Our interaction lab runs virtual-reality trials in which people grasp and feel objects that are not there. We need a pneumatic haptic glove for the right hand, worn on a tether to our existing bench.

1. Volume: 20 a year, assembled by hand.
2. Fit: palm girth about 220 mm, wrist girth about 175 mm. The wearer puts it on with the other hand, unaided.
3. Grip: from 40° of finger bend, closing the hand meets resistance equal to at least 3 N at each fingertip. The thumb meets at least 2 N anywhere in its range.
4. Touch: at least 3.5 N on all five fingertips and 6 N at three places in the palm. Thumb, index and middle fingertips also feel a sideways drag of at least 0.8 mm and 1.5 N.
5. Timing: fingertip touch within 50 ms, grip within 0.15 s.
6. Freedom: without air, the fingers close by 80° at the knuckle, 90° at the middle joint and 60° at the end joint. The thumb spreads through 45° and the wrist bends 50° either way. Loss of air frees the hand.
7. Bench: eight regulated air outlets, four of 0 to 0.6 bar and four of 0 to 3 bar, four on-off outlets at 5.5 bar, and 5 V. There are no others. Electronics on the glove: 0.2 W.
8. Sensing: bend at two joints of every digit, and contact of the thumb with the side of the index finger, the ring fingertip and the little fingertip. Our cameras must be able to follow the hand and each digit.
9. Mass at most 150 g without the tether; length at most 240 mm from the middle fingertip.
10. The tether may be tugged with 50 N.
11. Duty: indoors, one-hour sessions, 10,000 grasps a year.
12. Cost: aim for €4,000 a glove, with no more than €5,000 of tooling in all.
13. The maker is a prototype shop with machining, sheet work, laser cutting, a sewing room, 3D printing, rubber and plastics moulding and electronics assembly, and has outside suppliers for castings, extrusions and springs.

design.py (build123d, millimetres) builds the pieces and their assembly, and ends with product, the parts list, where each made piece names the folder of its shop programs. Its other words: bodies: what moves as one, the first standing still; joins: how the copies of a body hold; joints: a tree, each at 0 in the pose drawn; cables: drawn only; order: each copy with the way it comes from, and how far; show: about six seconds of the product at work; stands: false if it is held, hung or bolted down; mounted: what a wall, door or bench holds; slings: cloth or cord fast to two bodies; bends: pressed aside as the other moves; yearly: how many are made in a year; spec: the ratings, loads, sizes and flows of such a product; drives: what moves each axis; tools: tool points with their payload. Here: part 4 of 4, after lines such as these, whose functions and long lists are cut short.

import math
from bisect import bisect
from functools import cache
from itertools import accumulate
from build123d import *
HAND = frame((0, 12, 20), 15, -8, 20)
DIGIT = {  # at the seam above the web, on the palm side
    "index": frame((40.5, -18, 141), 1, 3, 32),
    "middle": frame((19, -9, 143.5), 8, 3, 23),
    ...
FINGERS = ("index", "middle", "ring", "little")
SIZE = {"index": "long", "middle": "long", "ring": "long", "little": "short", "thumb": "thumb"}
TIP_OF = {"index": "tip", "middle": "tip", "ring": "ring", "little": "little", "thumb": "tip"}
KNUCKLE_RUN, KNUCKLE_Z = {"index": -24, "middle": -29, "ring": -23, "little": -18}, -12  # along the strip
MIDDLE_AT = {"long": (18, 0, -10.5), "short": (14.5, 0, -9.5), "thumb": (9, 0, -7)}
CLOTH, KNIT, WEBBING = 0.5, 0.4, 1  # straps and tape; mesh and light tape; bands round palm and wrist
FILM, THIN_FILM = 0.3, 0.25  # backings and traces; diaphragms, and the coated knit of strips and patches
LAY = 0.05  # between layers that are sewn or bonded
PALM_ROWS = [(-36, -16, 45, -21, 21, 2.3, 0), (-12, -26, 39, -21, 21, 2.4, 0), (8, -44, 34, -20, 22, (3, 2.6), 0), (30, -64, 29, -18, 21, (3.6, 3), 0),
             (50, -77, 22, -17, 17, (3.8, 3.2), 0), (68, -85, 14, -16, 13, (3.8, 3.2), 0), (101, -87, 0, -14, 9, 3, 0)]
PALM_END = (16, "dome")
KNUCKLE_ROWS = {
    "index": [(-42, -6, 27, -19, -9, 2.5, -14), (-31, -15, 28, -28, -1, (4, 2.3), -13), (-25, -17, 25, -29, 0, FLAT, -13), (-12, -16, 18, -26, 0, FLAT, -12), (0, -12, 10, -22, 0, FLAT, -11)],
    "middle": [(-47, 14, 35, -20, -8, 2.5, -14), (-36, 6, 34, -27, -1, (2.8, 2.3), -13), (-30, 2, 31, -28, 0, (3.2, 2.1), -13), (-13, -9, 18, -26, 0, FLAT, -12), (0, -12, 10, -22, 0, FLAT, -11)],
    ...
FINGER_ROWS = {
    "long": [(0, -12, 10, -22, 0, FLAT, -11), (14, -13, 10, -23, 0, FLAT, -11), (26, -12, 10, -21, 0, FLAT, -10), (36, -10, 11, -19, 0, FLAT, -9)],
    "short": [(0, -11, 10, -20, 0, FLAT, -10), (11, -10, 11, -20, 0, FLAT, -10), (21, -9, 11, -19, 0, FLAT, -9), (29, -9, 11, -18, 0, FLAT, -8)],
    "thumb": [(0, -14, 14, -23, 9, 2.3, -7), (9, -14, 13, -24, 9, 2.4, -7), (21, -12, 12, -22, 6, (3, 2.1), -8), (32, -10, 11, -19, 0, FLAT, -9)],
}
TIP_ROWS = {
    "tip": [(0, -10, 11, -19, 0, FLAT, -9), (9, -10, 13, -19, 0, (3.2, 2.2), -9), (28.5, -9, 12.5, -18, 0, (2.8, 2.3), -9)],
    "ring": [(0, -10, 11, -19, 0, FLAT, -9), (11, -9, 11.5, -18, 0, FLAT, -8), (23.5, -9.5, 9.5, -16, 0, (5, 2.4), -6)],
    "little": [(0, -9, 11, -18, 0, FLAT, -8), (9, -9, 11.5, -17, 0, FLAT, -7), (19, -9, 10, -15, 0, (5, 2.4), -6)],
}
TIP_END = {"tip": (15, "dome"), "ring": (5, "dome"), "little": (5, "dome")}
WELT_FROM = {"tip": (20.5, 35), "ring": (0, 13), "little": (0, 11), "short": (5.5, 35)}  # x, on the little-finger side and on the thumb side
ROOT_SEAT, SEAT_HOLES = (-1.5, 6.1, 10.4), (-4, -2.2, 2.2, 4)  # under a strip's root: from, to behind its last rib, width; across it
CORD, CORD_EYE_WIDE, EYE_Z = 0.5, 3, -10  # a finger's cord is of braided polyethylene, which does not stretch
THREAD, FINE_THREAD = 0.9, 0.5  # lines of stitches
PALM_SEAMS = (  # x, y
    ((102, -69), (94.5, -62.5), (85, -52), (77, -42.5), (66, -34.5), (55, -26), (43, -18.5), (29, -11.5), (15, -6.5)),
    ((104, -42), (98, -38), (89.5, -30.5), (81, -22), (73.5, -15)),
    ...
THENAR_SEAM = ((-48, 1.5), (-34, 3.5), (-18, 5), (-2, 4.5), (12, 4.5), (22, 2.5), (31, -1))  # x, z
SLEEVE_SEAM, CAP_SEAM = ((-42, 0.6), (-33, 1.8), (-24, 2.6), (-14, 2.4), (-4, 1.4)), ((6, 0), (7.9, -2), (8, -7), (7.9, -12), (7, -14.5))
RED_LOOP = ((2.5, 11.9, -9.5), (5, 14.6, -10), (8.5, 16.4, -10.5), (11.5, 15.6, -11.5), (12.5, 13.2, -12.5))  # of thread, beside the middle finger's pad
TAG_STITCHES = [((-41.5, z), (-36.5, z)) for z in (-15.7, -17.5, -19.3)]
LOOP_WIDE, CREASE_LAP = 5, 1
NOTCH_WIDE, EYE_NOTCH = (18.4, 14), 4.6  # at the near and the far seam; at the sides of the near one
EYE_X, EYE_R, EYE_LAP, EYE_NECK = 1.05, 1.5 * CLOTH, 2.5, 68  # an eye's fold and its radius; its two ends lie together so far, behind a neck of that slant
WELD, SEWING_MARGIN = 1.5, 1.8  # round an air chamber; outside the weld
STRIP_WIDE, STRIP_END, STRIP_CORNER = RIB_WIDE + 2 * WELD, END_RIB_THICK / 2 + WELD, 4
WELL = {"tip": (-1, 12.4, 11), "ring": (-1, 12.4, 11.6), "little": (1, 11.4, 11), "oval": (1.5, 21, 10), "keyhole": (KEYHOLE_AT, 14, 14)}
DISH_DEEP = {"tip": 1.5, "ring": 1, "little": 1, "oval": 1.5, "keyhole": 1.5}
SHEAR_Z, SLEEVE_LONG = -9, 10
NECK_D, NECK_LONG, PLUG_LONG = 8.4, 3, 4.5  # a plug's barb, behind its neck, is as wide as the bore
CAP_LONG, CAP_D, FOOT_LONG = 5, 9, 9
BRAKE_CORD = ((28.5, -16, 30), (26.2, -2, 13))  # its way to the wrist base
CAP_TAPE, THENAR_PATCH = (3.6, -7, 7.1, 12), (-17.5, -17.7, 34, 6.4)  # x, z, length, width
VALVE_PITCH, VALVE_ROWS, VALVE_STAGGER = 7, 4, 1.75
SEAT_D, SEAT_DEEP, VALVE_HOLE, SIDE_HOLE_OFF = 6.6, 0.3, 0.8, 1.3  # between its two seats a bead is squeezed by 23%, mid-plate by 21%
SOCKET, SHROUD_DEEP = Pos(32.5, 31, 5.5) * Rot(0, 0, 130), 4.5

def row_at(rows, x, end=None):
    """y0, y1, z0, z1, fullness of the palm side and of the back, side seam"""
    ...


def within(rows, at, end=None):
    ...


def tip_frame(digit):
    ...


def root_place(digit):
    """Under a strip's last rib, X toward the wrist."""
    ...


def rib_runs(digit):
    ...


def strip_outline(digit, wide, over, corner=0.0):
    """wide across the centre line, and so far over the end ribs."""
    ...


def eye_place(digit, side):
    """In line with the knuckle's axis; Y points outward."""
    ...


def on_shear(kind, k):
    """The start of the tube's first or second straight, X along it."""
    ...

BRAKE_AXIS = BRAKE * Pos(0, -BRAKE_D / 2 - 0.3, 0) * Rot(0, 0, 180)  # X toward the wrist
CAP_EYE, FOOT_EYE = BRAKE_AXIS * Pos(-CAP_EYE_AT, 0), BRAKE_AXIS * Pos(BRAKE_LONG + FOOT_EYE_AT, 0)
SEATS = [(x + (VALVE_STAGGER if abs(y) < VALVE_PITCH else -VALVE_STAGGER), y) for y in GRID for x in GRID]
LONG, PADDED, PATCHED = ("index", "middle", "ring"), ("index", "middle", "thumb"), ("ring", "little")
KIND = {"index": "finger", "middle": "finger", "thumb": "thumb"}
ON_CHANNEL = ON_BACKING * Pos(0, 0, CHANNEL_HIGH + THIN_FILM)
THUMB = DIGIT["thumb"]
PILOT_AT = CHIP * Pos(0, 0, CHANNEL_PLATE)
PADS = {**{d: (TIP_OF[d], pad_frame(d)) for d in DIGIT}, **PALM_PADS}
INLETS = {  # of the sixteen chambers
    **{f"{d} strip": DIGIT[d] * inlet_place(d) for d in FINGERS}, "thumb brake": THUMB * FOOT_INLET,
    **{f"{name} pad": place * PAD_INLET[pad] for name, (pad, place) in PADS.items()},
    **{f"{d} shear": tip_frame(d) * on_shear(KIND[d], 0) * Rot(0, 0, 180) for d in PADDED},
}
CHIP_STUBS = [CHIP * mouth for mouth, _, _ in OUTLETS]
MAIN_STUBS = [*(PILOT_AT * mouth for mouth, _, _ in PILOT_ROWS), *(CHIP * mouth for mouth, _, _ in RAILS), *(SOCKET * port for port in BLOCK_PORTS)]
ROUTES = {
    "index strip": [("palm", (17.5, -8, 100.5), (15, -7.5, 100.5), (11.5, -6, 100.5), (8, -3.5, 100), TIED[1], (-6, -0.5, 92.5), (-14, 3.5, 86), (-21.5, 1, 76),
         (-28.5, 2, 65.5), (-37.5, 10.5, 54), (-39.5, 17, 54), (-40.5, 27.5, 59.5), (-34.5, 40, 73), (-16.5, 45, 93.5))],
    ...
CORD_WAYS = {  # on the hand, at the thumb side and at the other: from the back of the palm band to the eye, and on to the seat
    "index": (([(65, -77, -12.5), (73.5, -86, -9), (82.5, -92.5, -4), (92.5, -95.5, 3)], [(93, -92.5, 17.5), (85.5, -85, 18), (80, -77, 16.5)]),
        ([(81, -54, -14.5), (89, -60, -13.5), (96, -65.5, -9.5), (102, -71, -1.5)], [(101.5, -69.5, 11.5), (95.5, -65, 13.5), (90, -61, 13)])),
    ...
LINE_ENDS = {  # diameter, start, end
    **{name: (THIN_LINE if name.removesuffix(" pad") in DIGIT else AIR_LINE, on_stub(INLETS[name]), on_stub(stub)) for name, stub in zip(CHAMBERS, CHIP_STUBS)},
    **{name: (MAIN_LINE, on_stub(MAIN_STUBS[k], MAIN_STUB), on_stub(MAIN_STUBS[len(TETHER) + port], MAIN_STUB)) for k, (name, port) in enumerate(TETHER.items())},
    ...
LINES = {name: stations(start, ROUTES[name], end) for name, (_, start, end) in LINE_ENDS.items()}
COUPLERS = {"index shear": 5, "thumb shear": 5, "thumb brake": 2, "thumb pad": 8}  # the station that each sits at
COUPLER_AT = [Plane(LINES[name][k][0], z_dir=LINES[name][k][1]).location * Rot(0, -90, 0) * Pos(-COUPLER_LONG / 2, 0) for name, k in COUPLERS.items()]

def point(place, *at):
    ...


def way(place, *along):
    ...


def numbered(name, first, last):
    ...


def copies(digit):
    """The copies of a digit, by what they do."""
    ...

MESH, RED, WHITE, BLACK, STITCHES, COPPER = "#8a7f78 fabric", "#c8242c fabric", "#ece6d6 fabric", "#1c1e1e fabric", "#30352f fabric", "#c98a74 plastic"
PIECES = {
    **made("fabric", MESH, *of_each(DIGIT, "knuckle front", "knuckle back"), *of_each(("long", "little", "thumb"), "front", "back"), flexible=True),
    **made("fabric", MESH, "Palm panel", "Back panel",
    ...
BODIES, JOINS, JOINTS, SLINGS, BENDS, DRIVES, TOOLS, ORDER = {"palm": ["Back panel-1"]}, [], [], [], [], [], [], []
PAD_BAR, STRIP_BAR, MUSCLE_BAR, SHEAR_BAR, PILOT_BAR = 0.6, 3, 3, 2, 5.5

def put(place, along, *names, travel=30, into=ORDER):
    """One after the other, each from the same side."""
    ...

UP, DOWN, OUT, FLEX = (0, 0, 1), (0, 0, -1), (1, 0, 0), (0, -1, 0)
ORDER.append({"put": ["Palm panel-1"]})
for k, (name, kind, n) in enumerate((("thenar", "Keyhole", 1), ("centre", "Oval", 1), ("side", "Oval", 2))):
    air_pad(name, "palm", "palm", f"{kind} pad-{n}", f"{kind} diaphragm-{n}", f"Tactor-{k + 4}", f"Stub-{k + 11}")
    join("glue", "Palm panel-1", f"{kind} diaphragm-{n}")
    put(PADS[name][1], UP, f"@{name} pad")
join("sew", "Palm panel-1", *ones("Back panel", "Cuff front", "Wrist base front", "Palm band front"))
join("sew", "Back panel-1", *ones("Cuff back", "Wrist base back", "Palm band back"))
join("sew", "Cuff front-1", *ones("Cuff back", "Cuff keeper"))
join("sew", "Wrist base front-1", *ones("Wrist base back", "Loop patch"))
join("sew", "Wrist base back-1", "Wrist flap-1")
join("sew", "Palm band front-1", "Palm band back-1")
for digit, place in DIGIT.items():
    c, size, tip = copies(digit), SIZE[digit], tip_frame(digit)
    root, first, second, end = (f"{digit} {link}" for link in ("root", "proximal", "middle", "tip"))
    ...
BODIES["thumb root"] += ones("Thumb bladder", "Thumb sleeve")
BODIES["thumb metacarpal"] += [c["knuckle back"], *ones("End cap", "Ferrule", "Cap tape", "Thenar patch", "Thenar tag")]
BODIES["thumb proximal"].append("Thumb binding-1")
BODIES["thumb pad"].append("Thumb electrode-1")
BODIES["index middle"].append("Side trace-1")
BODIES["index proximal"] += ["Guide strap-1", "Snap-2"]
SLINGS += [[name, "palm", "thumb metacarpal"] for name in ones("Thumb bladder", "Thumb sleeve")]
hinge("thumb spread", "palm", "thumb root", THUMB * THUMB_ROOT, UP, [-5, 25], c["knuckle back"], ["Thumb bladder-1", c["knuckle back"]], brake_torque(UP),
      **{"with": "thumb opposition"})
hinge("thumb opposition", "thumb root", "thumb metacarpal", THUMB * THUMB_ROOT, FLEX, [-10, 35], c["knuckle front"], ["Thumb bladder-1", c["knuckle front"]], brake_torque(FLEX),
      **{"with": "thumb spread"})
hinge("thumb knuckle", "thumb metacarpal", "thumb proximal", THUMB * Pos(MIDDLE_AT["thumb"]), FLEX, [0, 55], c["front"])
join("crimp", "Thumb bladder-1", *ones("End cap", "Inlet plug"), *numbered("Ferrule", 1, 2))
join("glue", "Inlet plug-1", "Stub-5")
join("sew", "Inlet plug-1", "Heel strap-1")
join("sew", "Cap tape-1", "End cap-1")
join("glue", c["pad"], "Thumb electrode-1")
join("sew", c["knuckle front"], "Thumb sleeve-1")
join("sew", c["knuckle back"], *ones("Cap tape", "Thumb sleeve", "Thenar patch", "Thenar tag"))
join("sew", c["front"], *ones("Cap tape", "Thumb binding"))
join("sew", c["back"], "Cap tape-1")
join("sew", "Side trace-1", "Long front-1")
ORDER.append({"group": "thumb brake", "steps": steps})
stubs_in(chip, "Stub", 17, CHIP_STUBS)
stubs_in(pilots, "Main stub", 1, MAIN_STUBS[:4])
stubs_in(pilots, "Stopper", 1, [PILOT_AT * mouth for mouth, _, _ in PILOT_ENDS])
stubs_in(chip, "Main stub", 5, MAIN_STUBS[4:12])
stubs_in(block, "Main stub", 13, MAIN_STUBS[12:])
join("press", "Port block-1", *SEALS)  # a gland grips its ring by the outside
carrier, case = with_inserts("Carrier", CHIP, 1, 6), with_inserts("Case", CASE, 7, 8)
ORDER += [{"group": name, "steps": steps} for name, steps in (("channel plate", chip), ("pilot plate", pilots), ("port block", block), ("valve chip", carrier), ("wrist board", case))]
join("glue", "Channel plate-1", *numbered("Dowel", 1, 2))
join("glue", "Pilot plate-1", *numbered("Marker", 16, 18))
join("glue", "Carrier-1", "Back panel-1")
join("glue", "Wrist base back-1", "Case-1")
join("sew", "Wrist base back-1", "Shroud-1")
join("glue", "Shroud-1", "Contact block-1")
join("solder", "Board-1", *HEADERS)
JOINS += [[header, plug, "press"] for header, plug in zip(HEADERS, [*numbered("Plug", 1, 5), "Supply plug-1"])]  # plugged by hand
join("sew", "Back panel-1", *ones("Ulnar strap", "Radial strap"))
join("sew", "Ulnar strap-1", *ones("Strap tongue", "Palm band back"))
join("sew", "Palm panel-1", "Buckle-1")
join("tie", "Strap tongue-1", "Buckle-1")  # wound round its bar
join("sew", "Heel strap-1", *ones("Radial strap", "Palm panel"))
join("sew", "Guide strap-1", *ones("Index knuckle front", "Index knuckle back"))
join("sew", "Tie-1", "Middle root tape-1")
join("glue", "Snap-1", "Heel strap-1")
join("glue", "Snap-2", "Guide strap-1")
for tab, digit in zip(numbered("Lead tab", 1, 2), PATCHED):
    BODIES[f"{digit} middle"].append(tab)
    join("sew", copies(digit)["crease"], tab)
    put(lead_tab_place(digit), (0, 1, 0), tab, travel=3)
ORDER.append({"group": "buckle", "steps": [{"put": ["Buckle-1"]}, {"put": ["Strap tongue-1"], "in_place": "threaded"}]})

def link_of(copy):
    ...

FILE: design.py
def cable(d, links, along, finish):
    return {"d": d, "finish": finish, "through": [[link, [round(v, 2) for v in at], [round(v, 3) for v in heading]] for link, (at, heading) in zip(links, along, strict=True)]}


def line_links(name):
    """The link of each station of a line."""
    (_, start, end), digit = LINE_ENDS[name], name.split()[0]
    first, last = link_of(f"Stub-{list(INLETS).index(name) + 1}") if name in INLETS else "palm", "palm"
    if digit in DIGIT and name.endswith("lead"):
        first = link_of(copies(digit)["saddle"])
    elif name.endswith("electrode"):
        first, last = "thumb pad" if digit == "thumb" else ROUTES[name][0][0], link_of(copies(digit)["saddle"])
    return [*[first] * len(start), *(run[0] for run in ROUTES[name] for _ in run[1:]), *[last] * len(end)]


def on_shell(parts, start, toward):
    """Where a ray from outside meets the cloth. parts: (frame, rows, end)"""
    at, planes = Vector(start), [(Plane(place), rows, end) for place, rows, end in parts]
    for step in (2, 0.4, 0.08):
        for _ in range(30):
            if any(within(rows, plane.to_local_coords(at + toward * step), end) for plane, rows, end in planes):
                break
            at += toward * step
    return at


def stitches(links, points, finish=STITCHES, d=THREAD):
    headings = [(points[min(k + 1, len(points) - 1)] - points[max(k - 1, 0)]).normalized() for k in range(len(points))]
    return cable(d, links, zip(points, headings), finish)


def welt_stitches(digit):
    """Along the root of the welt, round the fingertip."""
    rows, end, starts = TIP_ROWS[TIP_OF[digit]], TIP_END[TIP_OF[digit]], WELT_FROM[TIP_OF[digit]]
    xs = [rows[-1][0] - end[0] * share for share in (4.5, 3, 2, 1, 0.5, 0.2, 0.05)]
    sides = [[Pos(x + 0.2, row[side] + 0.2 * (2 * side - 1), row[-1] + LAY + KNIT) for x in xs if x > starts[1 - side] for row in [row_at(rows, x, end)]] for side in (1, 0)]
    points = [(tip_frame(digit) * spot).position for spot in (*sides[0], *sides[1][::-1])]
    return stitches([f"{digit} tip"] * len(points), points)


def frame_stitches(digit):
    """Round a strip, through the margins of frame and backing."""
    seam = strip_outline(digit, STRIP_WIDE + SEWING_MARGIN, STRIP_END + SEWING_MARGIN / 2, STRIP_CORNER + SEWING_MARGIN / 2).wire()
    start, count = seam.param_at_point((root_place(digit) * Pos(STRIP_END + SEWING_MARGIN / 2, 0)).position), round(seam.length / 2.5)
    spots = [seam @ ((start + k / count) % 1) for k in range(1, count)]
    links = ["palm" if at.X < KNUCKLE_RUN[digit] else f"{digit} proximal" if at.X < MIDDLE_AT[SIZE[digit]][0] else f"{digit} middle" for at in spots]
    return stitches(links, [(DIGIT[digit] * ON_CHANNEL * Pos(at.X, at.Y, KNIT + 0.1)).position for at in spots], d=FINE_THREAD)


def finger_cord(digit):
    """From the back of the palm band through one eye, round the strip's seat, and through the other eye to the band again.
    It slides in the eyes, so that the knuckle bends and spreads freely, and the loop cannot move toward the fingertip."""
    runs = []
    for side, (back, front) in zip((-1, 1), CORD_WAYS[digit]):
        eye = [eye_place(digit, side) * Pos(EYE_X, CLOTH / 2 + EYE_R, way * side * EYE_NOTCH / 2.5) for way in (-1, 1)]
        seat = [DIGIT[digit] * root_place(digit) * Pos(x, -side * y, -CORD / 2) for x, y in ((0, ROOT_SEAT[2] / 2 + 2), (ROOT_SEAT[1] + CORD / 2, ROOT_SEAT[2] / 2))]
        runs.append([*(("palm", HAND * Pos(at)) for at in back), *((f"{digit} proximal", at) for at in eye), *(("palm", HAND * Pos(at)) for at in front),
                     *(("palm", at) for at in seat)])
    links, places = zip(*runs[0], *runs[1][::-1])
    return stitches(links, [place.position for place in places], d=CORD)


def through_eye(eye, toward):
    """A cord's points through an eye of the muscle; both of its legs turn along X or against it."""
    half = [(0, 2), (0, CAP_D / 2 - 0.2), (toward * 1.5, (CAP_D + THREAD) / 2)]
    return [(THUMB * eye * Pos(x, 0, z)).position for x, z in (*((x, -z) for x, z in half[::-1]), *half)]


CABLES = [cable(LINE_ENDS[name][0], line_links(name), along, COPPER if name == "thumb lead" else "black rubber") for name, along in LINES.items()]
for coupler, place, (name, station) in zip((*numbered("Coupler", 1, 3), "Thin coupler-1"), COUPLER_AT, COUPLERS.items()):
    BODIES[line_links(name)[station]].append(coupler)
    put(place, OUT, coupler, travel=3)
FRONT = [(HAND, PALM_ROWS, PALM_END), *((DIGIT[d], KNUCKLE_ROWS[d], None) for d in FINGERS)]
BALL = [(THUMB, rows, None) for rows in (KNUCKLE_ROWS["thumb"], FINGER_ROWS["thumb"])]
on_palm = lambda x, y: on_shell(FRONT, (HAND * Pos(x, y, 30)).position, Vector(way(HAND, *DOWN)))
on_thumb = lambda x, z: on_shell(BALL, (THUMB * Pos(x, -20, z)).position, Vector(way(THUMB, 0, 1, 0)))
# The muscle's cords do not stretch. The foot's is sewn to the wrist base; the cap's through the cap tape to the thumb's loop
legs = [[(THUMB * FOOT_EYE * Pos(4, 0, side * 4)).position, *(Vector(at) - Vector(side * THREAD / 2, 0) for at in BRAKE_CORD)] for side in (-1, 1)]
CABLES.append(stitches(["palm"] * 12, [*legs[0][::-1], *through_eye(FOOT_EYE, 1), *legs[1]], BLACK))
legs = [on_thumb(LOOP_WIDE - 0.5, CAP_TAPE[1] + side * CAP_D / 2) for side in (-1, 1)]
CABLES.append(stitches(["thumb metacarpal"] * 8, [legs[0], *through_eye(CAP_EYE * Rot(0, 0, 60), -1), legs[1]], RED))
CABLES += [*map(finger_cord, FINGERS), *map(frame_stitches, FINGERS)]
CABLES += [stitches(["thumb metacarpal"] * 2, [on_thumb(*at) + Vector(way(THUMB, 0, -CLOTH, -CLOTH)) for at in bar], COPPER) for bar in TAG_STITCHES]
CABLES += [stitches(["palm"] * len(seam), [on_palm(*at) for at in seam]) for seam in PALM_SEAMS]
for seam, finish in ((THENAR_SEAM, STITCHES), (SLEEVE_SEAM, RED), (CAP_SEAM, BLACK)):
    CABLES.append(stitches(["thumb proximal" if x > MIDDLE_AT["thumb"][0] else "thumb metacarpal" for x, _ in seam], [on_thumb(*at) for at in seam], finish))
CABLES.append(stitches(["middle tip"] * len(RED_LOOP), [(tip_frame("middle") * Pos(at)).position for at in RED_LOOP], RED, FINE_THREAD))
CABLES += [welt_stitches(digit) for digit in PATCHED]
for digit in PATCHED:  # along the side seam, from the cord's eye on
    seam = [(x, row_at(FINGER_ROWS[SIZE[digit]], x)) for x in (LOOP_WIDE + 0.5, *(row[0] for row in FINGER_ROWS[SIZE[digit]][1:]))]
    CABLES.append(stitches([f"{digit} proximal"] * 2 + [f"{digit} middle"] * 2, [(DIGIT[digit] * Pos(x, row[1] + 0.2, row[-1] + LAY + KNIT)).position for x, row in seam]))


def each(digits, **angles):
    return {f"{digit} {joint.replace('_', ' ')}": angle for digit in digits for joint, angle in angles.items()}


SPLAY = {"index spread": -18, "middle spread": 0, "ring spread": 10, "little spread": 20}
ADDUCT, OPPOSE = each(["thumb"], spread=12, opposition=-10), each(["thumb"], spread=-5, opposition=25, knuckle=25, end_joint=40)
CLEAR = each(["thumb"], opposition=-10, knuckle=0, end_joint=15)
GRIP = each(FINGERS, middle_joint=45, end_joint=25) | {f"{digit} knuckle": 25 + 10 * k for k, digit in enumerate(FINGERS)}
FEEL = {joint["name"]: joint["range"][1] for joint in JOINTS if joint["name"].endswith(("press", "shear"))}
PINCH = each(["index"], spread=0, knuckle=23, middle_joint=33, end_joint=31, press=13) | each(["thumb"], spread=-3, opposition=10, end_joint=0, press=13)
SHOW = [(SPLAY | ADDUCT, 0.6), (OPPOSE, 0.7), (CLEAR, 0.6), (GRIP, 1), (FEEL, 0.3), (dict.fromkeys(FEEL, 0), 0.3), (dict.fromkeys(GRIP, 0), 0.8), (PINCH, 1),
        (dict.fromkeys(PINCH | SPLAY, 0), 0.9)]

FLOWS = [  # from each stub to the far end of its chamber; from four of the eight rails, each through its last valve; from a pilot to its last seat
    *((STRIP_BAR, point(INLETS[f"{d} strip"], 2, 0, 0), point(DIGIT[d], rib_runs(d)[0], 0, 2)) for d in FINGERS),
    *((PAD_BAR, point(INLETS[f"{name} pad"], 2, 0, 0), point(place, WELL[pad][0], 0, DISH_DEEP[pad] + (THIN_FILM if pad in PATCHED else CLOTH))) for name, (pad, place) in PADS.items()),
    *((SHEAR_BAR, point(INLETS[f"{d} shear"], 2, 0, 0), point(tip_frame(d) * on_shear(KIND[d], 1), SLEEVE_LONG - 2, 0, 0)) for d in PADDED),
    (MUSCLE_BAR, point(INLETS["thumb brake"], 2, 0, 0), point(THUMB * BRAKE_AXIS, PLUG_LONG + 2, 0, 0)),
    *((PAD_BAR, point(MAIN_STUBS[VALVE_ROWS + k], 3, 0, 0), point(CHIP_STUBS[k], 2, 0, 0)) for k in (0, 3)),
    *((STRIP_BAR, point(MAIN_STUBS[2 * VALVE_ROWS + k], 3, 0, 0), point(CHIP_STUBS[2 * VALVE_ROWS + k], 2, 0, 0)) for k in (0, 3)),
    (PILOT_BAR, point(MAIN_STUBS[0], 3, 0, 0), point(PILOT_AT, *SEATS[0], SEAT_DEEP)),
]

product = {
    "name": "Pneumatic haptic glove, right hand", "yearly": 20, "pieces": PIECES, "bodies": BODIES, "joins": JOINS, "joints": JOINTS, "slings": SLINGS,
    "bends": BENDS, "drives": DRIVES, "tools": TOOLS, "order": ORDER,
    # Air, from the bench through the port block: eight rails, each with a regulator of its own (four of 0 to 0.6 bar, four of 0 to 3), and four
    #   pilots of 5.5 bar. Each valve feeds one chamber by one line, in the order of CHAMBERS. The rows of the strips and of the fingertips share no
    #   rail, and stand open together: all four strips and the pads of thumb, index, middle and ring finger follow their rails at once, the pads in 35 ms.
    #   Only when the muscle, a shear tube or one of the other pads must change are these two rows shut, for one beat of 35 ms, and the other two opened.
    #   The bench's stop button and watchdog dump rails and pilots, as does pulling the plug; all valves then open, and the hand is free.
    # 5 V, 45 mA, from the bench through the contact block and the board's five-way socket and fuse, with the serial link. The regulator makes 3.3 V, 40 mA.
    #   Ten bend sensors of 450 to 900 ohms go to ten dividers and analogue inputs. The thumb's electrode is on ground; the three traces go through
    #   10 kilohms to three inputs with pull-ups. Every wire from the glove has a suppressor diode. Each electrode has a lead to its digit's saddle.
    #   One lead of four cores runs from each saddle to its plug: ground, knuckle sensor, finger sensor, electrode.
    # The last cables are no conductors: the cords of the muscle and the fingers, and the stitches of the seams.
    "cables": CABLES,
    "show": [{"move": move, "seconds": seconds} for move, seconds in SHOW],
    "stands": False, "mounted": ["Wrist base front-1", "Wrist base back-1"],  # the wearer's wrist holds it
    "spec": {"grams": 115, "volts": 5, "watts": 0.2, "flows": [{"of": "air", "bar": bar, "in": inlet, "out": end} for bar, inlet, end in FLOWS],
             "loads": [*({"in": name, "bar": bar} for name, bar in (("Middle knuckle bladder-1", STRIP_BAR), ("Tip pad-1", 1), ("Ring patch-1", 1), ("Keyhole pad-1", 1))),
                       {"on": "Port block-1", "newtons": 50, "way": [0, 0, -1], "at": point(SOCKET)}]},  # a tug on the tether
}
